We build driving simulators and small ride cabins, and they now need real movement under them. We want an electric six-axis Stewart motion platform of our own, to sell with each cabin and to service ourselves.

1. Volume is 20 machines a year. It is a middle-priced product.
2. It carries 800 kg, with the load's centre up to 0.5 m above the deck, and accelerates it at 0.2 g.
3. From mid position, one direction at a time: ±200 mm surge and sway, ±140 mm heave, ±18° roll and pitch, ±25° yaw.
4. Heave speed is at least 170 mm/s anywhere in that range.
5. At mid position the deck's top is no higher than 1.35 m, to suit our boarding steps.
6. At rest, everything stays within a floor area of 2.4 m by 2.1 m, cables included.
7. It weighs no more than 600 kg without load, for the lifting gear at our customers' sites.
8. The halls offer 400 V three-phase, enough for motors rated at 10.8 kW together. There is no hydraulic or compressed air supply.
9. Motor drives, motion computer and stop relay stand in our own cabinet. The platform must connect to it by plugs. Electrical work follows EN 60204-1.
10. If power fails, the platform holds its full load where it is.
11. No control fault may drive the deck into a position from which it can't return under its own power.
12. The cabin's frame is screwed on from above with M10 screws. The floor takes M20 anchors, and may be 10 mm out of level.
13. It works indoors, in dry halls. Regular greasing must not need a drive to be taken apart, and a motor must be replaceable on site.

# The design

**How long a leg has to be**

I start with the geometry, because it fixes the stroke. The lower joints lie on a radius of 879 mm, in pairs 250 mm apart and 150 mm above the floor. The upper ones lie on 492 mm, in pairs 170 mm apart, turned by 60°. With the deck's top at 1,186 mm, each leg is 1,125 mm long.

Roll is the hungriest movement: 18° takes the legs from 1,010 to 1,257 mm, a span of 247 mm. I want a limit sensor 12 mm before each end, so a 250 mm stroke is too short. I take 300 mm, from 985 to 1,285 mm, of which 997 to 1,273 mm lies between the sensors.

**What a leg has to push**

Load, deck and moving rods come to about 930 kg. In level heave at 0.2 g each leg carries 930 × 11.8 / 6 / 0.80 = 2.3 kN at the bottom of the range. Mixed poses are far less even. With the load's centre 0.5 m up I estimate 6.4 kN on the worst leg at rest, and a fifth more for 0.2 g upward makes 7.7 kN. I rate the leg at 9 kN, with 18 kN peak for the structure.

The supply allows 1.8 kW per leg, which is a servo motor of 11.5 N m at 1,500 rpm. Straight onto a 10 mm lead it gives 2π × 11.5 / 0.010 × 0.85 = 6.1 kN, too little. A belt from 24 to 36 teeth raises that to 9.2 kN and leaves 1,000 rpm, or 167 mm/s. A trapezoidal screw might hold without a brake, but at 35% efficiency it would give under 4 kN. So I use a 32 x 10 ball screw, and it needs a brake. The motor's 16 N m brake holds 2π × 16 × 1.5 / 0.010 = 15.1 kN.

The belt also settles where the motor goes. In line with the screw, the 300 mm motor would replace a 125 mm belt housing, so the leg grows by at least 175 mm before any coupling. That lifts the deck to about 1.39 m, above the boarding step. Folded back beside the barrel, the motor costs no height.

**The leg from foot to head**

The belt housing is milled from 6061 and carries the leg's whole load. Two 30205 taper roller bearings, in a turned carrier on its roof, take the screw's thrust both ways. Above stands a 600 mm barrel of extruded 6063, 118 mm across with a 105 mm honed bore. Four M8 tie rods in its lobes clamp it between housing and head. If the leg runs hard out, the peak thrust adds up to 18,000 / (4 × 36.6) = 123 MPa to their preload.

The ball nut is screwed to a 7075 piston on two wear rings. The rod is chromed tube, 55 mm outside and 40 mm inside, so the screw runs up into it. Its weakest section, the relief groove at its foot, sees 18,000 / 377 = 48 MPa from the peak thrust.

Something has to stop the rod from turning. The barrel is free to swivel at its foot, so without a guide the screw would spin the barrel instead of moving the nut. A 20 mm side rod, tied to the rod's end by a plate, slides in a guide block under the barrel head. At peak thrust it holds 34 N m at 85 mm, or 400 N. Two round nuts on it also trigger the limit sensors.

**Joints that swing far enough**

With the slide, each leg needs five turning joints. Ball-ended rod joints would be cheaper, but the top joints may see up to 50°, far beyond their reach. I use cardan crosses at both ends, and an upright swivel at the foot as the fifth joint.

All twelve crosses are the same: a milled block, a pressed 25 mm shaft and a 16 mm pin, both of hardened shaft steel in dry composite bushes. At 18 kN the pin bends to about 9,000 × 14.3 / 399 = 320 MPa. The foot swivel turns on two 32008 bearings. At the top, one milled fork serves both legs of a pair, so the pair's spacing is cut in one piece.

**Where the travel ends**

Six legs can reach a dead centre. I estimate that the deck would get there with the legs about 12 mm past their ends in the worst mix. So the stops must be stiff. Polyurethane buffers give 4 mm, then metal meets metal. From the sensor, a leg at full speed has 12 mm to stop, which takes 0.167² / (2 × 0.012) = 1.2 m/s².

**Two frames**

Three separately anchored feet would have to be surveyed at each site. I weld them into one base of 40 x 80 rails and 40 x 50 spokes, with 15 mm foot plates. Each foot has two holes for M20 anchors and three M16 levelling screws.

For the deck, a plain 12 mm plate of the same outline weighs 82 kg before any joints. A frame of 40 x 50 tube with three 12 mm joint plates comes to an estimated 56 kg with its forks. Twelve M10 threads in each plate are left for the cabin.

At twenty machines a year, sawn tube, laser-cut plate and milled blocks need no tooling beyond jigs. The barrel's extrusion die is the exception, with 120 barrels a year to use it.

**Cables**

Each leg has a power, an encoder and two sensor cables. They run along the base rails to a sheet steel box in the middle, where one 46-pole connector and seven M12 sockets lead to the cabinet. Between rail and leg they hang in a free loop 660 mm long. The 12 mm power cable needs R90, and I estimate R104 at the tightest pose. The motor cables' screens are clamped to a copper bar on the earthed floor, and every earth terminal clamp takes one wire.

**Assembly and service**

The base frame is welded first, and the box is fitted. Swivels and spindles are built as units, each shaft pressed into its upper bearing against a sleeve before the lower one follows. Then come piston, rod, barrel, head, side guide, motor and belt. The legs are pinned to the swivels, and the top frame is lowered on and pinned.

With the deck lowered onto its stops, a motor comes off with four screws once the covers are open and the belt is off its pulleys. Its pulley lifts out through the roof. The ball nut's nipple stands behind a plug in the barrel at 27 mm of stroke, where a needle nozzle reaches it.

**Check against the brief**

- Load and 0.2 g: 7.7 kN estimated against 9 kN rated; sideways acceleration is to be tested.
- Movement: met. The legs reach 1,031 to 1,244 mm at 200 mm surge, 1,010 to 1,245 mm at ±140 mm heave, 999 to 1,272 mm at 20° roll, and 1,253 mm at 25° yaw. Sway needs less than surge, and pitch less than roll.
- Heave speed: met, 167 / 0.918 = 182 mm/s at its slowest, with the deck 200 mm out in surge, where one leg stands steepest.
- Deck height: met, 1,186 mm.
- Floor area: met, about 2,050 by 1,810 mm over the cable loops.
- Mass: 530 kg estimated, to be weighed.
- Supply: met, 6 × 1.8 = 10.8 kW, all electric.
- Plugs: met. EN 60204-1: missed, as base, box and motors are earthed but the deck has no bonding wire; the finished machine is to be tested. Before release, a flexible earth wire must join base and deck, with slack for the full travel. Heave alone changes the gap between them by 280 mm, so the wire's length and path are still to be worked out, where its slack can't catch on a leg, a loom or the box's lid.
- Holding without power: missed if a belt breaks, met while all are whole, with 15.1 kN against an estimated 6.4 kN. The brake acts through the belt, so a leg that loses its belt runs down to its stop. Before release, each screw needs a power-off brake of its own that also drops when the belt breaks. At the rated thrust it must hold 9,000 × 0.010 / 2π = 14.3 N m, and more to catch a leg that already runs. Its size, its place and the way it senses the belt are still to be worked out. Only 25 mm are free under the screw's pulley, so it makes the leg longer; deck height, mass, movement and the distance to the dead centre are then to be checked again. The model doesn't yet have these screw brakes or the earth wire to the deck.
- No way past the dead centre: 4 mm against an estimated 12 mm, to be tested. After a full-speed run onto metal, screw, bearings and belt must be inspected.
- M10 screws, M20 anchors and levelling: met, with twelve threads in each joint plate, 25 mm anchor holes, and 50 mm of travel on the levelling screws for a floor 10 mm out.
- Motor change: met. Greasing: met for the swivels and, at one stroke position only, for the ball nut. The thrust bearings have no nipple, so the life of their first filling is to be tested. If it falls short of the machine's, the carrier needs a grease way from outside.
- Cost: not costed, so a middle price isn't shown; the pieces are to be priced before release. The belt housing is the piece I would look at first, since more than half of its block is milled away.

design.py (build123d, millimetres) builds the pieces and their assembly, and ends with product, the parts list, where each made piece names the folder of its shop programs. Its other words: bodies: what moves as one, the first standing still; joins: how the copies of a body hold; joints: a tree, each at 0 in the pose drawn; stops: copies that meet at the end of a range; loops: pins that close a linkage; couples: gears, screws, belts and cables; cables: drawn only; order: each copy with the way it comes from, and how far; show: about six seconds of the product at work; carries: the load of its use; yearly: how many are made in a year; spec: the ratings, loads, sizes and flows of such a product; drives: what moves each axis; tools: tool points with their payload; unit: two parts of one bought reducer or screw. Part 1 of 4:

FILE: design.py
"""Six-axis Stewart motion platform: six ball screw legs with folded-back servo motors between two welded frames."""

from collections import namedtuple
from math import asin, atan2, ceil, cos, degrees, pi, radians, sin, sqrt, tan

from build123d import *


# Joint centres: three pairs on each frame, the upper ones 60 degrees round from the lower
LOW_R, LOW_HALF, LOW_Z = 870, 125, 150
UP_R, UP_HALF, UP_Z = 485, 85, 1125  # under the outer half of each joint plate
STROKE, SPEED, THRUST, PAYLOAD = 300, 167, 9000, 800  # mm, mm/s, N and kg
THIRDS = (0, 120, 240)

# Frames: EN 10210 hollow sections
TUBE_W, TUBE_R = 40, 6
TUBE_WALL, VENT_D = 4, 4
FOOT_T, FOOT_W, FOOT_OUT, FOOT_END = 15, 500, 975, 110
FOOT_IN, FOOT_IN_W = 770, 340
ANCHOR_D, ANCHOR_X, ANCHOR_R = 25, 205, 935
JACKS, JACK_L = ((-48, 915), (0, 950), (48, 915)), 80
BASE_R, BASE_H, SPOKE_H, SPOKE_DROP, SPOKE_NOSE = 430, 80, 50, 10, 6
BASE_TOP = FOOT_T + BASE_H
SPOKE_TOP = BASE_TOP - SPOKE_DROP
TOP_Z, TOP_H, TOP_SHORT, TOP_LONG, CROSS_R = 1215, 50, 390, 790, 325
SHORT_R, LONG_R = (TOP_SHORT + 2 * TOP_LONG) / sqrt(12), (2 * TOP_SHORT + TOP_LONG) / sqrt(12)
PLATE_T, PLATE_W, OPENING_D, OPENING_X, OPENING_R = 12, 300, 60, 80, 435
RING_ANGLES = [22.5 + 45 * k for k in range(8)]  # M10 holes round each opening: two hold the flange yoke, the rest take the payload
RING_PCD = 2 * (UP_R - OPENING_R) / cos(radians(RING_ANGLES[0]))
TAN30 = tan(radians(30))

# Fits
PLAY = 0.05  # running and pilot fits
TIGHT = 0.04  # press fits of bushes, shafts and bearing rings
SNUG = 0.1  # in the barrel's bore, and in the side rod's bushes
LOOSE = 0.4  # pilots in laser-cut holes and drawn tube
EDGE_BREAK = 0.3  # on the open cut edges of pieces that are too large to tumble

# Cardan joints: a block on a shaft in the leg's yoke, and on a pin in the frame's; the bushes run dry, and their flanges take the thrust
Ear = namedtuple("Ear", "radius bore seat flange wall long")  # an ear, and the flanged bush in it
FRAME_EAR, LEG_EAR = Ear(17, 16, 18, 24, 1, 17), Ear(19, 25, 28, 35, 1.5, 16.5)
YOKE_D, YOKE_GAP, YOKE_ROOT, EAR_FILLET = 84, 50, 50, 5
YOKE_L, YOKE_NECK, YOKE_FOOT_D = 110, 70, 70
YOKE_PITCH, YOKE_GRIP, YOKE_PILOT_D, YOKE_PILOT_L = 24, 25, 20, 15
FOOT_YOKE_L, FOOT_FLANGE_D, FOOT_FLANGE_T, FOOT_PITCH = 100, 120, 12, 72
FLANGE_L, FLANGE_W, FLANGE_T, FLANGE_FILLET, EAR_LEANS = 224, 82, 14, 11, (40, 55)  # the ears lean out along the legs
FLANGE_Z = TOP_Z - PLATE_T - UP_Z
WELD_RELIEF = 6  # the yoke's long edges clear the 5.7 mm leg of the joint plate's a4 fillet weld
DOWEL_D, DOWEL_L, DOWEL_IN, DOWEL_VENT = 8, 20, 9, 4  # each dowel stands on a shoulder in the yoke
BLOCK_X, BLOCK_Y = (YOKE_GAP - 2 * (ear.wall + PLAY) for ear in (FRAME_EAR, LEG_EAR))
BLOCK_H, BLOCK_CORNER, BLOCK_EDGE = 38, 5, 1
CROSS_L, JOURNAL_UNDER, PIN_HOLE, PIN_FLAT_L, PIN_FLAT_DEEP = 82, 0.04, 16.5, 12, 1
CROSS_D, PIN_D = LEG_EAR.bore - JOURNAL_UNDER, FRAME_EAR.bore - JOURNAL_UNDER  # f7
PIN_SCREW_L, PIN_SCREW_SUNK = 16, 17  # an M8 set screw in the shaft keeps the pin from turning
Circlip = namedtuple("Circlip", "groove thick back lug lug_w gap hole")
PIN_CLIP, TIP_CLIP = Circlip(15.2, 1, 2.2, 3.7, 3.4, 3.3, 1.7), Circlip(23.9, 1.2, 3, 4.4, 4, 4.2, 2)  # DIN 471 16 x 1 and 25 x 1.2
PIN_L, PIN_GROOVE_AT, PIN_GROOVE_W = 92, YOKE_D / 2 + 0.2, PIN_CLIP.thick + 0.1  # a circlip outside each ear keeps the pin in

# Taper roller bearings, back to back, with the rib between them, their shaft seal and their lock nut
Bearings = namedtuple("Bearings", "bore outer high cone race small large rib_d rib seal_d seal_w nut_d nut_h")
THRUST_SET = Bearings(25, 52, 16.25, 15, 13, 41, 47.4, 45, 4.5, 35, 7, 38, 10.5)  # 30205 on the screws
SWIVEL_SET = Bearings(40, 68, 19, 19, 14.5, 56.4, 63.6, 60, 18, 50, 8, 58, 11)  # 32008 in the swivels
JOURNAL_D, BEARING_T, FINE, RELIEF = THRUST_SET.bore, THRUST_SET.high, 1.5, 3

# Lower swivel
SWIVEL_D, SWIVEL_H, SWIVEL_FLANGE_D, SWIVEL_FLANGE_T, SWIVEL_PCD = 90, 71, 136, 12, 114
SWIVEL_BASE_T, SWIVEL_LAND, SWIVEL_SPIGOT_D, SWIVEL_SPIGOT_L, END_CAP_W = 12, 12, 78, 12, 8
SWIVEL_SEAL_SUNK, LIP_LEAD_D, LIP_LEAD_L = 1, 46.4, 4  # the seal's lip points outward and lets spent grease out; its land has the lead-in of DIN 3760
SWIVEL_SHOULDER = -YOKE_ROOT - SWIVEL_BASE_T - SWIVEL_LAND  # from the joint centre
SWIVEL_SEAT = SWIVEL_SHOULDER - SWIVEL_SET.high
SWIVEL_NUT = SWIVEL_SEAT - SWIVEL_SET.rib - SWIVEL_SET.high
SWIVEL_GREASE = SWIVEL_SEAT - SWIVEL_SET.rib / 2
SWIVEL_FOOT = FOOT_T - LOW_Z

# Belt drive: HTD 8M, 560 long and 30 wide
BELT_PITCH, BELT_TEETH, BELT_W, BELT_BACK, BELT_LAND = 8, 70, 30, 1.55, 0.69
BELT_TOOTH = ((1.0, 3.15), (2.1, 2.1), (2.9, 0))  # half a tooth: along the belt, depth
SCREW_TEETH, MOTOR_TEETH, PULLEY_FACE, PULLEY_RIM, PULLEY_HUB_D = 36, 24, 33, 1.5, 44
PULLEY_L = PULLEY_FACE + 2 * PULLEY_RIM
WASHER_D, WASHER_T, END_TAP = 30, 4, 16  # an M6 screw and an end washer draw each pulley onto its shoulder
KEY_W, KEY_L, KEY_SUNK, KEY_ROOM = 6, 25, 3.5, 2.8  # DIN 6885 A
BIG_R, SMALL_R = SCREW_TEETH * BELT_PITCH / (2 * pi), MOTOR_TEETH * BELT_PITCH / (2 * pi)
FREE_BELT = (BELT_TEETH * BELT_PITCH - pi * (BIG_R + SMALL_R)) / 4
MOTOR_X = FREE_BELT + sqrt(FREE_BELT**2 - (BIG_R - SMALL_R) ** 2 / 2)

# Belt housing; heights on a leg count from its lower joint centre
HOUSE_BACK, HOUSE_FRONT, HOUSE_W, HOUSE_H = -68, 238, 120, 125
FLOOR_T, ROOF_T, WINDOW_BACK, WINDOW_FRONT, WINDOW_R = 22, 25, -52, 228, 9
ADJUST, MOTOR_SUNK, PULLEY_SLOT = 5, 10, 70  # the motor slides this far each way in its pocket, and lifts out with its pulley
SLIDE_W, SLIDE_T, TENSION_L = 108, 8, 35  # its screws go into a plate under the roof, which an M5 screw draws to tighten the belt
HOUSE_TOP = FOOT_YOKE_L + HOUSE_H
MOTOR_Z, SLIDE_Z = HOUSE_TOP - MOTOR_SUNK, HOUSE_TOP - ROOF_T - SLIDE_T
PULLEY_Z = HOUSE_TOP - ROOF_T - 7 - PULLEY_L
COVER_T, COVER_EDGE = 2, 10
COVER_HOLES = [(x, z) for x in (HOUSE_BACK + COVER_EDGE, (HOUSE_BACK + HOUSE_FRONT) / 2, HOUSE_FRONT - COVER_EDGE) for z in (COVER_EDGE, HOUSE_H - COVER_EDGE)]

# Servo motor with a 110 flange and two M23 sockets; its holding brake is inside
MOTOR_W, MOTOR_L, MOTOR_CAP, MOTOR_CORNER, MOTOR_FLANGE_T, MOTOR_FLANGE_R = 110, 260, 40, 12, 12, 7
MOTOR_PITCH, MOTOR_PILOT_D, MOTOR_PILOT_L, SHAFT_D, SHAFT_L, SHAFT_STEP, ROTOR_D = 92, 95, 3, 19, 55, 5, 60
CAP_LID_W, CAP_LID_R, CAP_LID_H = 80, 16, 2  # the encoder's lid
SOCKET_X, SOCKET_Y, SOCKET_D, SOCKET_DROP, PLUG_L, PLUG_THREAD = 19, 73, 26, 36, 76, 23

# Barrel, head and buffers
BARREL_D, BARREL_L, LOBE_PITCH, LOBE_R, LOBE_FILLET, PORTS = 118, 600, 88, 12, 4, {6: 105, 8: 510}  # M6 grease port and M8 breather
FLUTE_R, FLUTE_DEEP, FLUTE_ANGLES = 2, 0.8, (-45, 0, 45)  # along each lobe
RAW_BORE, BORE_D, TIE_ROD_L, TIE_ROD_IN = 104.8, 105, 635, 16  # as extruded and drawn, and as honed
PORT_SEAT_D, PORT_SUNK, PORT_THREAD = 14, 0.5, 5  # the heads of plug and breather tighten on spot faces, with their tips 1 mm short of the bore
BARREL_TOP = HOUSE_TOP + BARREL_L
HEAD_T, BUFFER_D, BUFFER_H, BUFFER_Y = 10, 28, 28, 45
HEAD_PILOT, BOSS_D, BOSS_L = 5, 72, 30
# Buffers and bumper ring, of 95 Shore A, give this far; then the piston meets the carrier's rim, or the stop nut the head's boss.
# The deck would pass its dead centre only with three times as much on all six legs
GIVE = 4
BUMPER_T = BOSS_L - HEAD_PILOT + GIVE
BUSH_D, BUSH_L, WIPER_D, WIPER_H = 60, 30, 63, 7
HEAD_TOP = BARREL_TOP + HEAD_T

# Rod, tie plate and side rod, at their heights with the leg drawn in
ROD_D, TIE_T, TIE_R, TIE_UP, TIE_TIP, SIDE_D, SIDE_Y = 55, 12, 36, 54, 120, 20, -85
ROD_BORE, ROD_FOOT_D, ROD_NOSE_D, ROD_THREAD_L, COLLAR_L = 40, 48, 42, 20, 22
PISTON_D, PISTON_L, PISTON_SKIRT, RING_T, RING_W, RING_AT = 103.6, 162, 60, 1.5, 10, (30, 45)  # both rings stay between the ports
AIR_D, AIR_PCD, ROD_VENT_D = 8, 90, 4  # air passes through the piston, and out of the rod
PISTON_FLATS, PISTON_FLATS_L, PLUG_FLATS, PLUG_FLATS_L = 65, 22, 50, 8  # for the spanners that tighten the rod's threads
# The rod is turned in the piston, by an eighth of a turn at most, until the plug's four screw holes stand square to the ball nut's flats.
# The stop nut is then jammed on the piston with 250 N m and thread lock, so the side rod holds the nipple in line with the grease port
STOP_NUT_D, STOP_NUT_H, TIMING_GAP, HOOK_D, HOOK_DEEP, HOOK_ANGLES = 90, 20, 0.5, 6, 8, (0, 90, 180, 270)
PLUG_SCREW_Y, PLUG_SCREW_L, PLUG_SCREW_SUNK = 23.5, 8, 13  # the plug is tight on its shoulder with strong thread lock, and an M4 cup point bites the rod's end
RING_ROOT = BORE_D - SNUG - 2 * RING_T
FLAG_D, FLAG_L, FLAG_THREAD, FLAG_FLATS, FLAG_FLATS_L, FLAG_ROOM = 36, 37, 16, 32, 10, 39  # the side rod's two round nuts, which the sensors see
SIDE_THREAD, THIN_NUT_H = 32, 10
TIE_Z = HEAD_TOP + BUFFER_H
LEG_SHORT = TIE_Z + TIE_T + YOKE_L
ROD_TOP = TIE_Z - COLLAR_L
PISTON_TOP = BARREL_TOP - BOSS_L - GIVE - STROKE - STOP_NUT_H
ROD_Z, ROD_FOOT_L = PISTON_TOP + STOP_NUT_H + TIMING_GAP, STOP_NUT_H + ROD_THREAD_L
ROD_L = ROD_TOP - ROD_Z
NUT_Z = PISTON_TOP - PISTON_L

# Ball screw 32 x 10 with a DIN 69051 flanged nut, and its bearing carrier
SCREW_D, LEAD, SCREW_L, DRIVE_D, TIP_L, SLEEVE_L = 32, 10, 515, 20, 20, 15
NUT_D, NUT_L, NUT_FLANGE_D, NUT_FLANGE_T, NUT_FLATS, NUT_PCD = 50, 78, 80, 12, 62, 65
NUT_ANGLES = (0, 45, 135, 180, 225, 315)
NIPPLE_TAP = 8  # the nut's own M6 port, in a flat of its flange, stands behind the grease port at 27 mm of stroke
CARRIER_H, CARRIER_SPIGOT_D, CARRIER_PCD, SPACER_L = 38, 62, 82, 9
STOP_RIM_H, STOP_RIM_BORE = NUT_Z - GIVE - HOUSE_TOP, 97
SLEEVE_VENT_PCD = 33
SCREW_Z = HOUSE_TOP + 2 * BEARING_T + THRUST_SET.rib
SCREW_NUT = HOUSE_TOP - SPACER_L
SCREW_KEY = PULLEY_Z + 19

# Guide block and stroke sensors
GUIDE_L, GUIDE_W, GUIDE_CHEEK, GUIDE_FACE_W, GUIDE_Y = 160, BARREL_D, -60, 52, -108
GUIDE_SCREWS, GUIDE_BORE, GUIDE_BUSH_L, GUIDE_FLANGE_D, GUIDE_SUNK = ((-30, -72), (30, -72)), 23, 20, 30, 17
GUIDE_GAP = 0.8  # to the barrel: the block finds its place on the side rod before its screws are tightened
GUIDE_Z = BARREL_TOP - GUIDE_L
WARNING, SENSOR_GAP, SENSOR_L = 12, 1.5, 32  # a flag comes to its sensor's middle this far before the stop, and passes so near
STRIP_W, STRIP_T, STRIP_SCREWS, SENSORS = 22, 4, (28, 110), (-28, TIE_Z - FLAG_L + WARNING - GUIDE_Z)  # heights from the guide block's foot
SENSOR_NOSE = SIDE_Y - FLAG_D / 2 - SENSOR_GAP - GUIDE_Y
FLAG_Z = GUIDE_Z + SENSORS[0] + WARNING - STROKE - FLAG_L
SIDE_Z = FLAG_Z - THIN_NUT_H
SIDE_L = TIE_Z + TIE_T - SIDE_Z

# Junction box, in its own frame: the glands face -x, the lock lies toward -y
BOX_AT, BOX_TURN = (-42, 43), 30
BOX_L, BOX_W, BOX_H, SHEET, BEND_R, CORNER_GAP = 285, 265, 167, 1.5, 1.5, 0.5
RIM_W, LID_TOP, LID_H, LOCK_Y = 12, 197, 18, -92
COLLAR_H, GASKET_T, GASKET_W, HINGE_X, HINGE_Z, HINGE_L, HINGE_PIN_D = 23, 6, 12, 85, BOX_H + 7, 40, 4
TRAY_L, TRAY_W, TRAY_T, BOX_SCREWS = 230, 240, 8, [(x, y) for x in (-45, 95) for y in (-100, 100)]
GLANDS = [(0, 45), (0, 100), (-60, 100), (-60, 45), (60, 45), (60, 100)]  # y and z, leg by leg
GLAND_D, GLAND_H, EARTH_AT = 32, 31, (-10, 138)
GLAND_PLATE, GLAND_PLATE_Z, GLAND_PLATE_EDGE = (204, 136), 82, 8
GLAND_CUT, GLAND_CUT_Z, TAPPING_PILOT = (168, 98), 72.5, 3.2  # the plate is bedded in sealant over this opening
BASE_EARTH, LID_EARTH, LUG_T = (70, 55), (-20, 85), 1
EARTH_D, EARTH_LIFT, WALL_CLIP_X, WALL_CLIP_Z, LID_CLIP_Y = 3.5, 3.5, -25, 95, 45  # the lid's earth wire and its clips
DIN_X, DIN_L, DIN_SCREW_Y, POLES, POLE_W, TERMINAL_L, TERMINAL_H, ENTRY_Z = 15, 230, 105, 5, 5.2, 48, 40, 27
TERMINAL_W = (POLES + 1) * POLE_W  # one leg's block and its earth terminal
TERMINALS = [(k - 2.5) * TERMINAL_W for k in (2, 3, 1, 0, 4, 5)]  # y, leg by leg
MAIN_EARTH_Y = 3 * TERMINAL_W + POLE_W / 2  # one more earth terminal ends the row on each side
SCREEN_X, SCREEN_L, SCREEN_W, SCREEN_T, SCREEN_POST_D, SCREEN_POST_H = -38, 176, 10, 3, 7.1, 18  # a 10 x 3 busbar for the motor cables' screens
INLET_Z, INLET_CUT, INLET_SCREWS = 45, (112, 35), (130, 32)  # heavy-duty connector size 24B
SIGNAL_Z, SIGNAL_PITCH, SIGNAL_D = 120, 32, 16  # M12 panel sockets
SIGNALS = [(k - 3) * SIGNAL_PITCH for k in (2, 3, 1, 0, 4, 5, 6)]  # y: six encoders, then the limits
BOARD_X, BOARD_L, BOARD_W, BOARD_T, STANDOFF_H = -88, 60, 230, 1.6, 5  # the board lies low, with its plugs under the motor cables
BOARD_HOLES = [(x, y) for x in (-25, 25) for y in (-110, 0, 110)]
BOARD_PLUG_X, BOARD_PLUGS, BOARD_OUT = -13, [(k - 5.5) * 17 for k in range(12)], (14, 0)

# Cables of one leg: diameter, and place in the loom
LOOM = {"power": (12, 0, -4), "encoder": (8, 0, 6), "lower sensor": (4, 7.8, -2), "upper sensor": (4, -7.8, -2)}
LOOM_D, LOOM_SPREAD, LOOM_BEND, STRAP_W, STRAP_T = 20, 1.25, 58, 4.8, 1.3  # the cables lie so much further apart in a gland
CLAMP_BORE, CLAMP_W, CLAMP_T, CLAMP_REACH = LOOM_D - 1, 12, 2, 17  # a P-clip squeezes the loom at each end of its free loop
LOOM_R = CLAMP_BORE / 2 + CLAMP_T
RAIL_CLAMP_X, RAIL_CLAMP_TURN, LEG_CLAMP_TURN = 490, 35, 45  # one is screwed to the base rail, the other lies under a cover screw
LEAD_R, LEAD_TURN, LEAD_CLIPS = BARREL_D / 2 + 3.3, 26, (HOUSE_TOP + 90, GUIDE_Z - 160)  # the sensor leads lie along the barrel
PAIR_Y, PAIR_STRAPS = (-181, -202), (-165, -45, 185, 310, 350)  # two looms pass in front of the box, tied together; in its frame
FORK_X, FORK_STRAP = (-88, -109), -345  # two more run side by side to the front rail, and part there
RAIL_STRAPS = {0: (-405, -200, 32, 440), 120: (-420, -320, -220, 120, 290), 240: (-330, -150, 200, 400)}  # along each base rail

# Fasteners: head diameter, head height and key of ISO 4762; flats and height of ISO 4032; clearance holes
CAP_HEADS = {4: (7, 4, 3), 5: (8.5, 5, 4), 6: (10, 6, 5), 8: (13, 8, 6), 10: (16, 10, 8)}
HEX_NUTS = {6: (10, 5.2), 8: (13, 6.8), 16: (24, 14.8), 20: (30, THIN_NUT_H)}
CLEAR = {3: 3.2, 4: 4.5, 5: 5.5, 6: 6.6, 8: 9, 10: 11}
COUNTERBORE_D = 14
LOW, HIGH = (Align.CENTER, Align.CENTER, Align.MIN), (Align.CENTER, Align.CENTER, Align.MAX)


def square(pitch, x=0):
    return [(x + i * pitch / 2, j * pitch / 2) for i, j in ((1, 1), (-1, 1), (-1, -1), (1, -1))]


def ring(pcd, angles, x=0, y=0):
    return [(x + pcd / 2 * cos(radians(a)), y + pcd / 2 * sin(radians(a))) for a in angles]


def at_height(points, z):
    return [(x, y, z) for x, y in points]


def leg_frame(turn, hand):
    """z runs up the leg from its lower joint centre, +y is its upper side."""
    low = Vector(hand * LOW_HALF, LOW_R, LOW_Z).rotate(Axis.Z, turn - hand * 120)
    up = Vector(hand * UP_HALF, -UP_R, UP_Z).rotate(Axis.Z, turn)
    pin = Vector(0, -hand, 0).rotate(Axis.Z, turn)
    return Plane(low, (up - low).cross(pin).cross(up - low), up - low).location, (up - low).length


def way(place, *direction):
    return (place * Pos(*direction)).position - place.position


HANDS = (1, -1) * 3
LEGS = [leg_frame(turn, hand)[0] for turn in THIRDS for hand in (1, -1)]
LEG_L = leg_frame(0, 1)[1]
OUT = LEG_L - LEG_SHORT  # how far the rods stand out
DRIVES = [leg * Rot(0, 0, 90 - 90 * hand) for leg, hand in zip(LEGS, HANDS)]  # +x toward the motor
MOTORS = [leg * Pos(hand * MOTOR_X, 0, MOTOR_Z) for leg, hand in zip(LEGS, HANDS)]
RODS = [leg * Pos(0, 0, OUT) for leg in LEGS]
LEVEL_PINS = [way(leg, 0, 1, 0).cross(Vector(0, 0, 1)).normalized() for leg in LEGS]  # the cardan axis that lies in the frame
PIN_TURNS = [degrees(atan2(pin.Y, pin.X)) for pin in LEVEL_PINS]
SWIVELS = [Pos(leg.position) * Rot(0, 0, turn) for leg, turn in zip(LEGS, PIN_TURNS)]
SWIVEL_SEATS = [Pos(leg.position) * Rot(0, 0, turn - hand * 120) for leg, turn, hand in zip(LEGS, sorted(THIRDS * 2), HANDS)]
TOPS = [(leg * Pos(0, 0, LEG_L)).position for leg in LEGS]
CROSSES = [Plane((leg * Pos(0, 0, z)).position, pin, pin.cross(way(leg, 0, 1, 0))).location for z in (0, LEG_L) for leg, pin in zip(LEGS, LEVEL_PINS)]
PINNED = CROSSES[:6] + [cross * Rot(0, 0, 180) for cross in CROSSES[6:]]  # +y toward the set screw, which faces away from the frame
CORNERS = [Rot(0, 0, turn) for turn in THIRDS]
FLANGES = [corner * Pos(0, -UP_R, UP_Z) for corner in CORNERS]
BOX = Pos(*BOX_AT, SPOKE_TOP + TRAY_T) * Rot(0, 0, BOX_TURN)
DIAGONALS = (45, 135, 225, 315)
CARRIER_SCREWS = ring(CARRIER_PCD, (0, 90, 180, 270))
FOOT_SCREWS = [p for side in (-1, 1) for p in ring(SWIVEL_PCD, DIAGONALS, side * LOW_HALF, LOW_R)]
PLATE_HOLES = [p for side in (-1, 1) for p in ring(RING_PCD, RING_ANGLES, side * OPENING_X, -OPENING_R)]
FLANGE_SCREWS = [(x, 0) for x, y in PLATE_HOLES if abs(y + UP_R) < 0.01]
DOWELS = [(-OPENING_X, 0), (OPENING_X, 0)]


def bevelled(outline):
    """A turned outline of (diameter, z) or (diameter, z, chamfer) corners, with its chamfers cut."""
    points = []
    for k, (d, z, *cut) in enumerate(outline):
        for other in (outline[k - 1], outline[(k + 1) % len(outline)]) if cut else ():
            step = Vector((other[0] - d) / 2, other[1] - z).normalized() * cut[0]
            points.append((d + 2 * step.X, z + step.Y))
        if not cut:
            points.append((d, z))
    return points


def half_section(outline):
    return Face(Wire.make_polygon([(d / 2, 0, z) for d, z in bevelled(outline)]))


def turned(outline):
    with BuildPart() as piece:
        revolve(half_section(outline), Axis.Z)
    return piece.part


def groove(outer, root, low, high):
    return half_section([(outer, low), (root, low), (root, high), (outer, high)])


def tapped_hole(d, depth):
    """A blind hole from z = 0 down, with the drill's point."""
    return turned([(0, 0), (d, 0), (d, -depth), (0.84 * d, -depth), (0, -depth - 0.25 * d)])


def plain_ring(outer, bore, high, cut=0.3):
    return turned([(bore, 0, cut), (outer, 0, cut), (outer, high, cut), (bore, high, cut)])


# ---------------------------------------------------------------- frames


def frame_tube(high, plan, vent):
    """A hollow section along x, cut to its plan, with a weld vent in its underside."""
    with BuildPart() as tube:
        with BuildSketch(Plane.YZ):
            RectangleRounded(TUBE_W, high, TUBE_R)
            RectangleRounded(TUBE_W - 2 * TUBE_WALL, high - 2 * TUBE_WALL, TUBE_R - TUBE_WALL, mode=Mode.SUBTRACT)
        extrude(amount=max(x for x, _ in plan) + 1, both=True)
        with BuildSketch():
            Polygon(*plan, align=None)
        extrude(amount=high, both=True, mode=Mode.INTERSECT)
        with Locations((vent, 0, 0)):
            Cylinder(VENT_D / 2, high, align=HIGH, mode=Mode.SUBTRACT)
    return tube.part


def mitred(length, mitre):
    """The plan of a rail that is length long at its middle and longest at -y."""
    half, side, run = length / 2, TUBE_W / 2 + 1, (TUBE_W / 2 + 1) * tan(radians(mitre))
    return [(-half - run, -side), (half + run, -side), (half - run, side), (run - half, side)]


BASE_RAIL_L = 2 * (BASE_R - TUBE_W / 2) / TAN30
SHORT_RAIL_L, LONG_RAIL_L = TOP_SHORT - TUBE_W * TAN30, TOP_LONG - TUBE_W * TAN30
CROSS_RAIL_L = 2 * (LONG_R - TUBE_W - CROSS_R / 2) / cos(radians(30))
SPOKE_TIP = 2 * (BASE_R - TUBE_W)
HUB_POINT = [(TUBE_W * TAN30, TUBE_W), (0, 0), (TUBE_W * TAN30, -TUBE_W)]
BASE_SPOKE_PLAN = [*HUB_POINT, (SPOKE_TIP - TUBE_W / TAN30, -TUBE_W), (SPOKE_TIP - SPOKE_NOSE, -SPOKE_NOSE * TAN30), (SPOKE_TIP - SPOKE_NOSE, SPOKE_NOSE * TAN30), (SPOKE_TIP - TUBE_W / TAN30, TUBE_W)]
TOP_SPOKE_L = CROSS_R - TUBE_W / 2
TOP_SPOKE_PLAN = [*HUB_POINT, (TOP_SPOKE_L, -TUBE_W), (TOP_SPOKE_L, TUBE_W)]
SPOKE_VENT = 250
RAIL_HOLES = [(-RAIL_CLAMP_X, 0), (RAIL_CLAMP_X, 0)]


def make_base_rail():
    with BuildPart() as rail:
        add(frame_tube(BASE_H, mitred(BASE_RAIL_L, 60), 0))
        with Locations(*RAIL_HOLES):
            Cylinder(5 / 2, BASE_H, align=LOW, mode=Mode.SUBTRACT)
    return rail.part


def make_base_spoke():
    return frame_tube(SPOKE_H, BASE_SPOKE_PLAN, SPOKE_VENT)


def make_short_rail():
    return frame_tube(TOP_H, mitred(SHORT_RAIL_L, 30), 0)


def make_long_rail():
    return frame_tube(TOP_H, mitred(LONG_RAIL_L, 30), 0)


def make_cross_rail():
    """The top and bottom edges of its sawn ends stand free of the long rails' round corners, and are broken."""
    plan = mitred(CROSS_RAIL_L, 30)
    with BuildPart() as rail:
        with BuildSketch():
            Polygon(*plan, align=None)
        extrude(amount=TOP_H / 2, both=True)
        chamfer(rail.edges().filter_by(Plane.XY), EDGE_BREAK)
        add(frame_tube(TOP_H, plan, 0), mode=Mode.INTERSECT)
    return rail.part


def make_top_spoke():
    return frame_tube(TOP_H, TOP_SPOKE_PLAN, SPOKE_VENT)


def foot_outline():
    with BuildSketch() as plan:
        half = [(FOOT_IN_W / 2, FOOT_IN), (FOOT_W / 2, FOOT_OUT - FOOT_END), (FOOT_W / 2, FOOT_OUT)]
        Polygon(*half, *[(-x, y) for x, y in half[::-1]], align=None)
        fillet(plan.vertices(), 4)
        with Locations((-LOW_HALF, LOW_R), (LOW_HALF, LOW_R)):
            Circle(SWIVEL_SPIGOT_D / 2, mode=Mode.SUBTRACT)
        with Locations((-ANCHOR_X, ANCHOR_R), (ANCHOR_X, ANCHOR_R)):  # for M20 floor anchors
            Circle(ANCHOR_D / 2, mode=Mode.SUBTRACT)
    return plan.sketch


def make_foot_plate():
    with BuildPart() as plate:
        extrude(foot_outline(), FOOT_T)
        chamfer(plate.edges().filter_by(Plane.XY), EDGE_BREAK)
        with Locations(*FOOT_SCREWS):
            Hole(10 / 2)
        with Locations(*JACKS):
            Hole(16 / 2)
    return plate.part


def joint_plate_outline():
    inner, outer = CROSS_R + TUBE_W / 2, SHORT_R - TUBE_W
    with BuildSketch() as plan:
        with Locations((0, -(inner + outer) / 2)):
            RectangleRounded(PLATE_W, outer - inner, 2)
        with Locations((-OPENING_X, -OPENING_R), (OPENING_X, -OPENING_R)):
            Circle(OPENING_D / 2, mode=Mode.SUBTRACT)
    return plan.sketch


def make_joint_plate():
    with BuildPart() as plate:
        extrude(joint_plate_outline(), PLATE_T)
        with Locations(*PLATE_HOLES):
            Hole(10 / 2)
        with Locations(*[(x, -UP_R) for x, _ in DOWELS]):
            Hole(DOWEL_D / 2)
        chamfer(plate.edges().filter_by(Plane.XY), EDGE_BREAK)
    return plate.part


def tray_outline():
    with BuildSketch() as plan:
        RectangleRounded(TRAY_L, TRAY_W, 10)
    return plan.sketch


BOND_SCREWS = [(DIN_X, -DIN_SCREW_Y), (DIN_X, DIN_SCREW_Y), BASE_EARTH]
TRAY_HOLES = BOX_SCREWS + BOND_SCREWS


def make_box_tray():
    with BuildPart() as tray:
        extrude(tray_outline(), TRAY_T)
        chamfer(tray.edges().filter_by(Plane.XY), EDGE_BREAK)
        with Locations(*TRAY_HOLES):
            Hole(6 / 2)
    return tray.part


# ---------------------------------------------------------------- end joints, each about its cross's centre


def ear_outline(ear):
    """What is left of a yoke, seen along its pin."""
    with BuildSketch() as side:
        Rectangle(2 * ear.radius, YOKE_ROOT, align=(Align.CENTER, Align.MAX))
        Circle(ear.radius)
        with Locations((0, -YOKE_ROOT)):
            Rectangle(2 * YOKE_D, YOKE_L, align=(Align.CENTER, Align.MAX))
        fillet([v for v in side.vertices() if abs(v.Y + YOKE_ROOT) < 0.01 and abs(v.X) < YOKE_D / 2], EAR_FILLET)
    return side.sketch


def bush_seats(ear):
    """Both ears' bores, along z, with the chamfers under the bushes' flanges."""
    half = [(ear.seat + 2 * ear.wall, YOKE_GAP / 2), (ear.seat, YOKE_GAP / 2 + ear.wall), (ear.seat, YOKE_D), (0, YOKE_D)]
    return turned([(d, -z) for d, z in half[::-1]] + half)


def forked(blank, ear):
    with BuildPart() as yoke:
        revolve(half_section(blank), Axis.Z)
        extrude(Plane.YZ * ear_outline(ear), YOKE_D, both=True, mode=Mode.INTERSECT)
        with BuildSketch(Plane.XZ):
            RectangleRounded(YOKE_GAP, 2 * YOKE_ROOT, EAR_FILLET)
        extrude(amount=YOKE_D, both=True, mode=Mode.SUBTRACT)
        add(bush_seats(ear), rotation=(0, 90, 0), mode=Mode.SUBTRACT)
    return yoke.part


def yoke_top(ear):
    return [(YOKE_D, ear.radius + 1), (0, ear.radius + 1)]


def yoke_pilot(length):
    return [(0, -length - YOKE_PILOT_L), (YOKE_PILOT_D - PLAY, -length - YOKE_PILOT_L, 1), (YOKE_PILOT_D - PLAY, -length)]


STEM_D, SWIVEL_BORE = SWIVEL_SET.bore + TIGHT / 2, SWIVEL_SET.outer - TIGHT  # m6 and P7
SWIVEL_END, SWIVEL_BASE = SWIVEL_NUT - SWIVEL_SET.nut_h - 2, -YOKE_ROOT - SWIVEL_BASE_T
SWIVEL_YOKE = [(0, SWIVEL_END), (SWIVEL_SET.bore, SWIVEL_END, 1.2), (SWIVEL_SET.bore, SWIVEL_NUT - 1), (STEM_D, SWIVEL_NUT + 1), (STEM_D, SWIVEL_SHOULDER, 0.8), (LIP_LEAD_D, SWIVEL_SHOULDER),
               (SWIVEL_SET.seal_d, SWIVEL_SHOULDER + LIP_LEAD_L), (SWIVEL_SET.seal_d, SWIVEL_BASE), (YOKE_D, SWIVEL_BASE, 1), *yoke_top(FRAME_EAR)]
LEG_YOKE = [*yoke_pilot(YOKE_L), (YOKE_FOOT_D, -YOKE_L), (YOKE_D, -YOKE_NECK), *yoke_top(LEG_EAR)]
FOOT_FLANGE = FOOT_FLANGE_T - FOOT_YOKE_L
FOOT_YOKE = [*yoke_pilot(FOOT_YOKE_L), (FOOT_FLANGE_D, -FOOT_YOKE_L, 0.5), (FOOT_FLANGE_D, FOOT_FLANGE, 1), (YOKE_D, FOOT_FLANGE, 1.5), *yoke_top(LEG_EAR)]
FLANGE_ROOT = FLANGE_Z - FLANGE_T
SWIVEL_LOW = SWIVEL_FOOT - SWIVEL_SPIGOT_L
SWIVEL_HOUSING = [(SWIVEL_BORE, SWIVEL_LOW, 1), (SWIVEL_SPIGOT_D - LOOSE, SWIVEL_LOW, 1), (SWIVEL_SPIGOT_D - LOOSE, SWIVEL_FOOT), (SWIVEL_FLANGE_D, SWIVEL_FOOT, 0.5),
                  (SWIVEL_FLANGE_D, SWIVEL_FOOT + SWIVEL_FLANGE_T, 1), (SWIVEL_D, SWIVEL_FOOT + SWIVEL_FLANGE_T, 2), (SWIVEL_D, SWIVEL_FOOT + SWIVEL_H, 2), (SWIVEL_BORE, SWIVEL_FOOT + SWIVEL_H, 1),
                  (SWIVEL_BORE, SWIVEL_SEAT), (SWIVEL_SET.rib_d, SWIVEL_SEAT), (SWIVEL_SET.rib_d, SWIVEL_SEAT - SWIVEL_SET.rib), (SWIVEL_BORE, SWIVEL_SEAT - SWIVEL_SET.rib)]
CROSS_SHAFT = [(0, -CROSS_L / 2), (CROSS_D, -CROSS_L / 2, 1), (CROSS_D, CROSS_L / 2, 1), (0, CROSS_L / 2)]
CROSS_PIN = [(0, -PIN_L / 2), (PIN_D, -PIN_L / 2, 1), (PIN_D, PIN_L / 2, 1), (0, PIN_L / 2)]
PIN_GROOVES = [(side * PIN_GROOVE_AT, side * (PIN_GROOVE_AT + PIN_GROOVE_W)) for side in (1, -1)]
PIN_FLAT = PIN_D / 2 - PIN_FLAT_DEEP


def root_of(thread, pitch=FINE):
    return thread - 1.6 * pitch


def make_swivel_yoke():
    with BuildPart() as yoke:
        add(forked(SWIVEL_YOKE, FRAME_EAR))
        revolve(groove(SWIVEL_SET.bore + 1, root_of(SWIVEL_SET.bore), SWIVEL_NUT - RELIEF / 2, SWIVEL_NUT + RELIEF / 2), Axis.Z, mode=Mode.SUBTRACT)
    return yoke.part


def make_leg_yoke():
    with BuildPart() as yoke:
        add(forked(LEG_YOKE, LEG_EAR))
        with Locations(*at_height(square(YOKE_PITCH), -YOKE_ROOT)):
            CounterBoreHole(CLEAR[8] / 2, COUNTERBORE_D / 2, YOKE_L - YOKE_ROOT - YOKE_GRIP, YOKE_L)
    return yoke.part


def make_foot_yoke():
    with BuildPart() as yoke:
        add(forked(FOOT_YOKE, LEG_EAR))
        with Locations(*square(FOOT_PITCH)):
            Hole(CLEAR[8] / 2)
    return yoke.part


def flange_outline():
    """Seen along the pins of a pair of legs."""
    outer, inner = map(radians, EAR_LEANS)
    a = (UP_HALF + FRAME_EAR.radius * cos(outer), FRAME_EAR.radius * sin(outer))
    b = (UP_HALF - FRAME_EAR.radius * cos(inner), -FRAME_EAR.radius * sin(inner))
    tip = (UP_HALF, -FRAME_EAR.radius)
    armpit, crotch = (a[0] - (FLANGE_ROOT - a[1]) * tan(outer), FLANGE_ROOT), (0, b[1] + b[0] / tan(inner))
    with BuildSketch() as side:
        with BuildLine():
            Line(crotch, b)
            ThreePointArc(b, tip, a)
            Polyline(a, armpit, (FLANGE_L / 2, FLANGE_ROOT), (FLANGE_L / 2, FLANGE_Z), (0, FLANGE_Z))
            mirror(about=Plane.YZ)
        make_face()
        fillet([v for v in side.vertices() if any(abs(abs(v.X) - x) + abs(v.Y - z) < 0.01 for x, z in (armpit, crotch))], FLANGE_FILLET)
    return side.sketch


def make_flange_yoke():
    """One fork for both legs of a pair, about the middle between their crosses."""
    with BuildPart() as yoke:
        extrude(Plane.XZ * flange_outline(), FLANGE_W / 2, both=True)
        chamfer(yoke.edges().filter_by(Axis.X).group_by(Axis.Z)[-1], WELD_RELIEF)
        with BuildSketch(Plane.YZ):
            RectangleRounded(YOKE_GAP, 2 * FLANGE_ROOT, EAR_FILLET)
        extrude(amount=FLANGE_L, both=True, mode=Mode.SUBTRACT)
        with Locations((-UP_HALF, 0, 0), (UP_HALF, 0, 0)):
            add(bush_seats(FRAME_EAR), rotation=(90, 0, 0), mode=Mode.SUBTRACT)
        with Locations(*FLANGE_SCREWS):
            Hole(CLEAR[10] / 2)
        with Locations(*at_height(DOWELS, FLANGE_Z)):
            CounterSinkHole(DOWEL_D / 2, DOWEL_D / 2 + 0.5, DOWEL_IN, 90)
            Hole(DOWEL_VENT / 2, FLANGE_T + 1)
    return yoke.part


def make_swivel_housing():
    with BuildPart() as housing:
        revolve(half_section(SWIVEL_HOUSING), Axis.Z)
        with Locations(*at_height(ring(SWIVEL_PCD, DIAGONALS), SWIVEL_FOOT)):
            Hole(CLEAR[10] / 2)
        with Locations(Pos(0, 0, SWIVEL_GREASE) * Rot(-90, 0, 0)):  # grease goes in between the bearings
            Cylinder(6 / 2, SWIVEL_D, align=LOW, mode=Mode.SUBTRACT)
    return housing.part


def make_end_cap():
    """Its floor lies on z = 0."""
    d = SWIVEL_SET.outer
    return turned([(0, 0), (d, 0, 0.4), (d, END_CAP_W, 0.6), (d - 4, END_CAP_W), (d - 4, 1.5), (0, 1.5)])


def make_grease_nipple():
    """Its hexagon lies on z = 0; a ball shuts the funnel."""
    with BuildPart() as nipple:
        revolve(half_section([(0, 0), (6, 0), (6, -5.5, 0.6), (0, -5.5)]), Axis.Z)
        with BuildSketch():
            RegularPolygon(7 / 2, 6, major_radius=False)
        extrude(amount=3)
        revolve(half_section([(0, 3), (5.5, 3), (2, 1.5), (0, 1.5)]), Axis.Z, mode=Mode.SUBTRACT)
        Cylinder(2.5 / 2, 5.5, align=HIGH, mode=Mode.SUBTRACT)
    return nipple.part


def block_outline():
    with BuildSketch() as plan:
        RectangleRounded(BLOCK_X, BLOCK_Y, BLOCK_CORNER)
    return plan.sketch


def make_cross_block():
    """The pin slides in along x; the shaft is pressed in along y."""
    with BuildPart() as block:
        extrude(block_outline(), BLOCK_H / 2, both=True)
        chamfer(block.edges().filter_by(Plane.XY), BLOCK_EDGE)
        for turns, wide, d in (((0, 180), BLOCK_X, FRAME_EAR.bore), ((90, 270), BLOCK_Y, CROSS_D - TIGHT)):
            with Locations(*[Rot(0, 0, turn) * Pos(wide / 2, 0, 0) * Rot(0, 90, 0) for turn in turns]):
                CounterSinkHole(d / 2, d / 2 + 0.5, wide / 2 + 1, 90)
    return block.part


def make_cross_shaft():
    """The pin passes through it along x; the set screw goes in from +z."""
    with BuildPart() as shaft:
        revolve(half_section(CROSS_SHAFT), Axis.Z)
        Cylinder(PIN_HOLE / 2, 2 * CROSS_D, rotation=(0, 90, 0), mode=Mode.SUBTRACT)
        with Locations((0, 0, CROSS_L / 2)):
            CounterBoreHole(8 / 2, CLEAR[8] / 2, PIN_SCREW_SUNK, CROSS_L / 2)
    return shaft.part


def make_cross_pin():
    with BuildPart() as pin:
        revolve(half_section(CROSS_PIN), Axis.Z)
        for sides in PIN_GROOVES:
            revolve(groove(PIN_HOLE, PIN_CLIP.groove, *sides), Axis.Z, mode=Mode.SUBTRACT)
        with Locations((0, PIN_FLAT, 0)):
            Box(PIN_D, PIN_D, PIN_FLAT_L, align=(Align.CENTER, Align.MIN, Align.CENTER), mode=Mode.SUBTRACT)
    return pin.part


def make_ear_bush(ear):
    """Its flange lies on z = 0."""
    end = ear.wall - ear.long
    return turned([(ear.bore, ear.wall, 0.6 * ear.wall), (ear.flange, ear.wall), (ear.flange, 0), (ear.seat + TIGHT, 0), (ear.seat + TIGHT, end, 0.4), (ear.bore, end)])


def make_bearing_outer_ring(kind):
    return turned([(kind.small, 0), (kind.outer, 0, 1), (kind.outer, kind.race, 0.3), (kind.large, kind.race)])


def make_bearing_inner_ring(kind):
    foot, nose, back = kind.high - kind.cone, kind.bore + 7, kind.bore + 14
    rollers = [(kind.small + (kind.large - kind.small) * z / kind.race - 0.08, z) for z in (2.6, kind.race - 0.5)]
    return turned([(kind.bore, foot, 0.5), (nose, foot), (nose, rollers[0][1]), *rollers, (back, kind.race + 0.6), (back, kind.high), (kind.bore, kind.high, 1)])


def make_shaft_seal(kind):
    """Its closed back lies on z = 0, and its lip points to +z."""
    d, outer, wide = kind.seal_d, kind.outer, kind.seal_w
    return turned([(d + 1, 0), (outer, 0, 0.4), (outer, wide, 0.6), (outer - 4, wide), (outer - 4, 2), (d + 4, 2), (d + 4, wide - 1), (d, wide - 1), (d, wide - 3)])


def make_lock_nut(kind):
    with BuildPart() as nut:
        revolve(half_section([(kind.bore, 0, 0.5), (kind.nut_d, 0, 2), (kind.nut_d, kind.nut_h, 2), (kind.bore, kind.nut_h, 0.5)]), Axis.Z)
        with PolarLocations(kind.nut_d / 2, 4):
            Box(4, 5, 3 * kind.nut_h, mode=Mode.SUBTRACT)
    return nut.part


# ---------------------------------------------------------------- belt housing and drive


def window_outline():
    """Seen along y: x, and the height above the housing's underside."""
    with BuildSketch() as window:
        with Locations((WINDOW_BACK, FLOOR_T)):
            RectangleRounded(WINDOW_FRONT - WINDOW_BACK, HOUSE_H - FLOOR_T - ROOF_T, WINDOW_R, align=(Align.MIN, Align.MIN))
    return window.sketch


def motor_pocket():
    with BuildSketch() as plan:
        with Locations((MOTOR_X, 0)):
            RectangleRounded(MOTOR_W + 1 + 2 * ADJUST, MOTOR_W + 1, MOTOR_FLANGE_R)
    return plan.sketch


PILOT_SLOT, PILOT_DEPTH = MOTOR_PILOT_D + 0.2, MOTOR_SUNK + MOTOR_PILOT_L + 1
TENSION_Z = HOUSE_H - ROOF_T - SLIDE_T / 2
COVER_TAP = 13


def make_belt_housing():
    with BuildPart() as house:
        with Locations((HOUSE_BACK, 0, 0)):
            Box(HOUSE_FRONT - HOUSE_BACK, HOUSE_W, HOUSE_H, align=(Align.MIN, Align.CENTER, Align.MIN))
        chamfer(house.edges(), EDGE_BREAK)
        extrude(Plane.XY.offset(HOUSE_H) * motor_pocket(), -MOTOR_SUNK, mode=Mode.SUBTRACT)
        chamfer(house.faces().sort_by(Axis.Z)[-1].inner_wires().edges(), EDGE_BREAK)
        extrude(Plane.XZ * window_outline(), HOUSE_W, both=True, mode=Mode.SUBTRACT)
        with BuildSketch(Plane.XY.offset(HOUSE_H)):  # roof: motor, tie rods, bearing carrier
            with Locations((MOTOR_X, 0)):
                SlotCenterToCenter(2 * ADJUST, PULLEY_SLOT)
            with Locations(*square(MOTOR_PITCH, MOTOR_X)):
                SlotCenterToCenter(2 * ADJUST, CLEAR[8])
            with Locations(*square(LOBE_PITCH), *CARRIER_SCREWS):
                Circle(8 / 2)
        extrude(amount=-ROOF_T - 3, mode=Mode.SUBTRACT)
        with BuildSketch(Plane.XY.offset(HOUSE_H)):
            with Locations((MOTOR_X, 0)):
                SlotCenterToCenter(2 * ADJUST, PILOT_SLOT)
        extrude(amount=-PILOT_DEPTH, mode=Mode.SUBTRACT)
        with Locations((0, 0, HOUSE_H)):
            CounterSinkHole(CARRIER_SPIGOT_D / 2, CARRIER_SPIGOT_D / 2 + 0.8, ROOF_T + 1, 90)
        with Locations(Pos(HOUSE_FRONT, 0, TENSION_Z) * Rot(0, 90, 0)):
            Cylinder(CLEAR[5] / 2, HOUSE_FRONT - WINDOW_FRONT + WINDOW_R, align=HIGH, mode=Mode.SUBTRACT)
        with Locations(*square(FOOT_PITCH)):  # floor: the yoke
            Cylinder(8 / 2, FLOOR_T + 1, align=LOW, mode=Mode.SUBTRACT)
        with Locations(Rot(180, 0, 0)):
            CounterSinkHole(YOKE_PILOT_D / 2, YOKE_PILOT_D / 2 + 0.8, FLOOR_T + 1, 90)
        with Locations(*[Pos(x, side * HOUSE_W / 2, z) * Rot(-90 * side, 0, 0) for side in (-1, 1) for x, z in COVER_HOLES]):
            add(tapped_hole(5, COVER_TAP), mode=Mode.SUBTRACT)
    return house.part


def slide_outline():
    with BuildSketch() as plan:
        RectangleRounded(SLIDE_W, SLIDE_W, 4)
        Circle(PULLEY_SLOT / 2, mode=Mode.SUBTRACT)
    return plan.sketch


def make_motor_slide():
    with BuildPart() as plate:
        extrude(slide_outline(), SLIDE_T)
        with Locations(*square(MOTOR_PITCH)):
            Hole(8 / 2)
        with Locations(Pos(0, 0, SLIDE_T / 2) * Rot(0, 90, 0)):
            Cylinder(5 / 2, SLIDE_W, align=LOW, mode=Mode.SUBTRACT)
    return plate.part


def cover_outline():
    with BuildSketch() as plan:
        with Locations((HOUSE_BACK, 0)):
            RectangleRounded(HOUSE_FRONT - HOUSE_BACK, HOUSE_H, 2, align=(Align.MIN, Align.MIN))
        with Locations(*COVER_HOLES):
            Circle(CLEAR[5] / 2, mode=Mode.SUBTRACT)
    return plan.sketch


def make_side_cover():
    with BuildPart() as cover:
        extrude(cover_outline(), COVER_T)
        chamfer([edge for face in cover.faces().filter_by(Plane.XY) for edge in face.outer_wire().edges()], EDGE_BREAK)
    return cover.part


def belt_point(s, h):
    """s along the pitch line from the far side of the screw's pulley, h outside it."""
    lean = asin((BIG_R - SMALL_R) / MOTOR_X)
    wrap, run, half = BIG_R * (pi / 2 + lean), MOTOR_X * cos(lean), BELT_TEETH * BELT_PITCH / 2
    s %= 2 * half
    side, s = (1, s) if s <= half else (-1, 2 * half - s)
    if s < wrap:
        return -(BIG_R + h) * cos(s / BIG_R), side * (BIG_R + h) * sin(s / BIG_R)
    if s < wrap + run:
        return (BIG_R + h) * sin(lean) + (s - wrap) * cos(lean), side * ((BIG_R + h) * cos(lean) - (s - wrap) * sin(lean))
    return MOTOR_X + (SMALL_R + h) * cos((half - s) / SMALL_R), side * (SMALL_R + h) * sin((half - s) / SMALL_R)


def tooth(grow=0):
    return [(-u - grow, depth + grow * bool(depth)) for u, depth in BELT_TOOTH[::-1]] + [(u + grow, depth + grow * bool(depth)) for u, depth in BELT_TOOTH]

def make_timing_belt():
    lean = asin((BIG_R - SMALL_R) / MOTOR_X)
    big, small = BIG_R + BELT_BACK, SMALL_R + BELT_BACK
    a, b = (big * sin(lean), big * cos(lean)), (MOTOR_X + small * sin(lean), small * cos(lean))
    with BuildPart() as belt:
        with BuildSketch():
            with BuildLine():
                Line(a, b)
                ThreePointArc(b, (MOTOR_X + small, 0), (b[0], -b[1]))
                Line((b[0], -b[1]), (a[0], -a[1]))
                ThreePointArc((a[0], -a[1]), (-big, 0), a)
            make_face()
            Polygon(*[belt_point(k * BELT_PITCH + u, -BELT_LAND - depth) for k in range(BELT_TEETH) for u, depth in tooth()][::-1], align=None, mode=Mode.SUBTRACT)
        extrude(amount=BELT_W / 2, both=True)
    return belt.part


def make_pulley(teeth, bore, hub=0):
    """Keyway toward +x. The motor's has flanges, and a hub above; the screw's has none, so that the belt slides off it."""
    r = teeth * BELT_PITCH / (2 * pi)
    grooves = [((r - BELT_LAND - depth) * cos(s), (r - BELT_LAND - depth) * sin(s)) for k in range(teeth) for u, depth in tooth(0.15) for s in [(k * BELT_PITCH + u) / r]]
    with BuildPart() as pulley:
        with BuildSketch():
            Polygon(*grooves, align=None)
        extrude(amount=PULLEY_L)
        if hub:
            with Locations((0, 0, 0), (0, 0, PULLEY_L - PULLEY_RIM)):
                Cylinder(r + 2.5, PULLEY_RIM, align=LOW)
            Cylinder(PULLEY_HUB_D / 2, PULLEY_L + hub, align=LOW)
        with Locations((0, 0, PULLEY_L + hub)):
            CounterSinkHole(bore / 2, bore / 2 + 0.5, PULLEY_L + hub, 90)
        Box(bore / 2 + KEY_ROOM, KEY_W, PULLEY_L + hub, align=(Align.MIN, Align.CENTER, Align.MIN), mode=Mode.SUBTRACT)
    return pulley.part


def washer_outline():
    with BuildSketch() as plan:
        Circle(WASHER_D / 2)
        Circle(CLEAR[6] / 2, mode=Mode.SUBTRACT)
    return plan.sketch


def make_end_washer():
    with BuildPart() as washer:
        extrude(washer_outline(), WASHER_T)
    return washer.part


def key_seat(shaft, z):
    """The floor of a keyway on the +x side, with its length along z."""
    return Plane((shaft / 2 - KEY_SUNK, 0, z), (0, 0, 1), (1, 0, 0))


def make_key():
    with BuildPart() as key:
        with BuildSketch():
            SlotOverall(KEY_L, KEY_W)
        extrude(amount=KEY_W)
    return key.part


def motor_section():
    with BuildSketch() as section:
        Rectangle(MOTOR_W, MOTOR_W)
        chamfer(section.vertices(), MOTOR_CORNER)
        with Locations(*square(MOTOR_PITCH)):
            Circle(8, mode=Mode.SUBTRACT)
    return section.sketch


def rotor_outline(room=0):
    """Shaft, two journals and the magnet drum."""
    journal, drum = JOURNAL_D + 2 * room, ROTOR_D + 20 * room
    return [(0, -SHAFT_L), (SHAFT_D, -SHAFT_L, 0.5), (SHAFT_D, -SHAFT_STEP - room), (journal, -SHAFT_STEP - room), (journal, 30 - room), (drum, 30 - room), (drum, MOTOR_L - 30 + room),
            (journal, MOTOR_L - 30 + room), (journal, MOTOR_L - 5 + room), (0, MOTOR_L - 5 + room)]


def make_motor_case():
    with BuildPart() as case:
        with BuildSketch():
            RectangleRounded(MOTOR_W, MOTOR_W, MOTOR_FLANGE_R)
            with Locations(*square(MOTOR_PITCH)):
                Circle(CLEAR[8] / 2, mode=Mode.SUBTRACT)
        extrude(amount=MOTOR_FLANGE_T)
        extrude(Plane.XY.offset(MOTOR_FLANGE_T) * motor_section(), MOTOR_L - MOTOR_FLANGE_T)
        Cylinder(MOTOR_PILOT_D / 2, MOTOR_PILOT_L, align=HIGH)
        revolve(half_section(rotor_outline(PLAY / 2)), Axis.Z, mode=Mode.SUBTRACT)
    return case.part


def make_motor_end_cap():
    """Holds the encoder; the power and feedback sockets point down along the motor's +y side."""
    top = MOTOR_L + MOTOR_CAP
    with BuildPart() as cap:
        extrude(Plane.XY.offset(MOTOR_L) * motor_section(), MOTOR_CAP)
        with BuildSketch(Plane.XY.offset(top)):
            RectangleRounded(CAP_LID_W, CAP_LID_W, CAP_LID_R)
        extrude(amount=CAP_LID_H)
        chamfer(cap.edges().group_by(Axis.Z)[-1], 1)
        for x in (-SOCKET_X, SOCKET_X):
            with Locations(Pos(x, MOTOR_W / 2, top - 16) * Rot(-90, 0, 0)):
                Box(SOCKET_D, SOCKET_D, 3, align=LOW)
                Cylinder(SOCKET_D / 2 - 2, SOCKET_Y - MOTOR_W / 2, align=LOW)
            with Locations((x, SOCKET_Y, top)):
                add(turned([(0, 0), (SOCKET_D, 0, 4), (SOCKET_D, -SOCKET_DROP), (PLUG_THREAD, -SOCKET_DROP), (PLUG_THREAD, -SOCKET_DROP - 10), (0, -SOCKET_DROP - 10)]))
        with Locations(*[Pos(side * MOTOR_W / 2, 0, MOTOR_L + 9) * Rot(0, side * 90, 0) for side in (-1, 1)]):  # the cap's own screws
            add(make_button_screw(5, 8))
    return cap.part


def make_motor_rotor():
    with BuildPart() as rotor:
        revolve(half_section(rotor_outline()), Axis.Z)
        with BuildSketch(key_seat(SHAFT_D, -(SHAFT_STEP + SHAFT_L) / 2)):
            SlotOverall(40, KEY_W)
        extrude(amount=KEY_W)
        with Locations(Pos(0, 0, -SHAFT_L) * Rot(180, 0, 0)):  # DIN 332 centre hole
            add(tapped_hole(6, END_TAP), mode=Mode.SUBTRACT)
    return rotor.part


def make_motor_plug():
    with BuildPart() as plug:
        revolve(half_section([(PLUG_THREAD, 0), (SOCKET_D + 2, 0, 1), (SOCKET_D + 2, -20, 1), (SOCKET_D - 1, -20), (SOCKET_D - 1, 12 - PLUG_L), (0, 12 - PLUG_L), (0, -10.5), (PLUG_THREAD, -10.5)]), Axis.Z)
        with BuildSketch(Plane.XY.offset(-PLUG_L)):
            RegularPolygon(11, 6, major_radius=False)
        extrude(amount=12)
    return plug.part


# ---------------------------------------------------------------- screw, barrel and rod

CARRIER_SEAT, CARRIER_BORE = BEARING_T + THRUST_SET.rib, THRUST_SET.outer - TIGHT
CARRIER = [(CARRIER_BORE, -SPACER_L, 0.8), (CARRIER_SPIGOT_D - PLAY, -SPACER_L, 1), (CARRIER_SPIGOT_D - PLAY, 0), (BORE_D - SNUG, 0, 0.5), (BORE_D - SNUG, STOP_RIM_H, 1),
           (STOP_RIM_BORE, STOP_RIM_H, 0.3), (STOP_RIM_BORE, CARRIER_H), (CARRIER_BORE, CARRIER_H, 1),
           (CARRIER_BORE, CARRIER_SEAT), (THRUST_SET.rib_d, CARRIER_SEAT), (THRUST_SET.rib_d, BEARING_T), (CARRIER_BORE, BEARING_T)]
SEAL_SPACER = [(JOURNAL_D + PLAY, 0, 0.5), (THRUST_SET.seal_d, 0, 0.5), (THRUST_SET.seal_d, SPACER_L, 1), (JOURNAL_D + PLAY, SPACER_L, 0.5)]
TIP_SLEEVE = [(JOURNAL_D + PLAY, 0, 0.8), (ROD_BORE - LOOSE, 0, 1), (ROD_BORE - LOOSE, SLEEVE_L, 1), (JOURNAL_D + PLAY, SLEEVE_L, 0.5)]
PISTON = [(NUT_D, 0, 1), (PISTON_D, 0, 1), (PISTON_D, PISTON_SKIRT, 1), (BOSS_D, PISTON_SKIRT, 4), (BOSS_D, PISTON_L, 1), (ROD_FOOT_D, PISTON_L, 0.5), (ROD_FOOT_D, PISTON_L - ROD_THREAD_L), (NUT_D, PISTON_L - ROD_THREAD_L)]
ROD_VENT_Z = NUT_L + 10
ROD = [(ROD_BORE, -ROD_FOOT_L, 1), (ROD_FOOT_D, -ROD_FOOT_L, 1.2), (ROD_FOOT_D, 0), (ROD_D, 0, 0.5), (ROD_D, ROD_L, 1), (ROD_NOSE_D, ROD_L, 0.5), (ROD_NOSE_D, ROD_L - ROD_THREAD_L - 5), (ROD_BORE, ROD_L - ROD_THREAD_L - 5)]
PLUG_RECESS = YOKE_PILOT_L - TIE_T + 1
ROD_PLUG = [(0, -ROD_THREAD_L), (ROD_NOSE_D, -ROD_THREAD_L, 1.2), (ROD_NOSE_D, 0), (ROD_D - 0.1, 0, 0.5), (ROD_D - 0.1, COLLAR_L, 1), (YOKE_PILOT_D, COLLAR_L, 0.5), (YOKE_PILOT_D, COLLAR_L - PLUG_RECESS), (0, COLLAR_L - PLUG_RECESS)]
SIDE_ROD = [(0, 0), (SIDE_D, 0, 1.2), (SIDE_D, SIDE_L, 1.2), (0, SIDE_L)]  # both threads run out, with no relief groove
FLAG_NUT = [(SIDE_D + 0.2, 0, 0.5), (FLAG_D, 0, 0.5), (FLAG_D, FLAG_L, 0.5), (SIDE_D, FLAG_L), (SIDE_D, FLAG_L - FLAG_THREAD), (SIDE_D + 0.2, FLAG_L - FLAG_THREAD)]
STOP_NUT = [(ROD_FOOT_D, 0, 0.5), (STOP_NUT_D, 0, 1), (STOP_NUT_D, STOP_NUT_H, 1), (ROD_FOOT_D, STOP_NUT_H, 0.5)]
BUMPER = [(BOSS_D + 0.2, 0), (STOP_NUT_D, 0), (STOP_NUT_D, BUMPER_T), (BOSS_D + 0.2, BUMPER_T, 2)]
NUT_PORT = Pos(0, NUT_FLATS / 2, -NUT_FLANGE_T / 2) * Rot(-90, 0, 0)
BARREL_BORE = [(0, 0), (BORE_D + 2, 0), (BORE_D, 1), (BORE_D, BARREL_L - 1), (BORE_D + 2, BARREL_L), (0, BARREL_L)]
M8_TAP = 19  # depth of the blind M8 holes


def make_bearing_carrier():
    with BuildPart() as carrier:
        revolve(half_section(CARRIER), Axis.Z)
        with Locations(*at_height(CARRIER_SCREWS, CARRIER_H)):
            CounterBoreHole(CLEAR[8] / 2, COUNTERBORE_D / 2, CARRIER_H - YOKE_GRIP, CARRIER_H + 1)
    return carrier.part


def make_seal_spacer():
    return turned(SEAL_SPACER)


SCREW_END, SCREW_THREAD_END = PULLEY_Z + 3 - SCREW_Z, PULLEY_Z + PULLEY_L - SCREW_Z
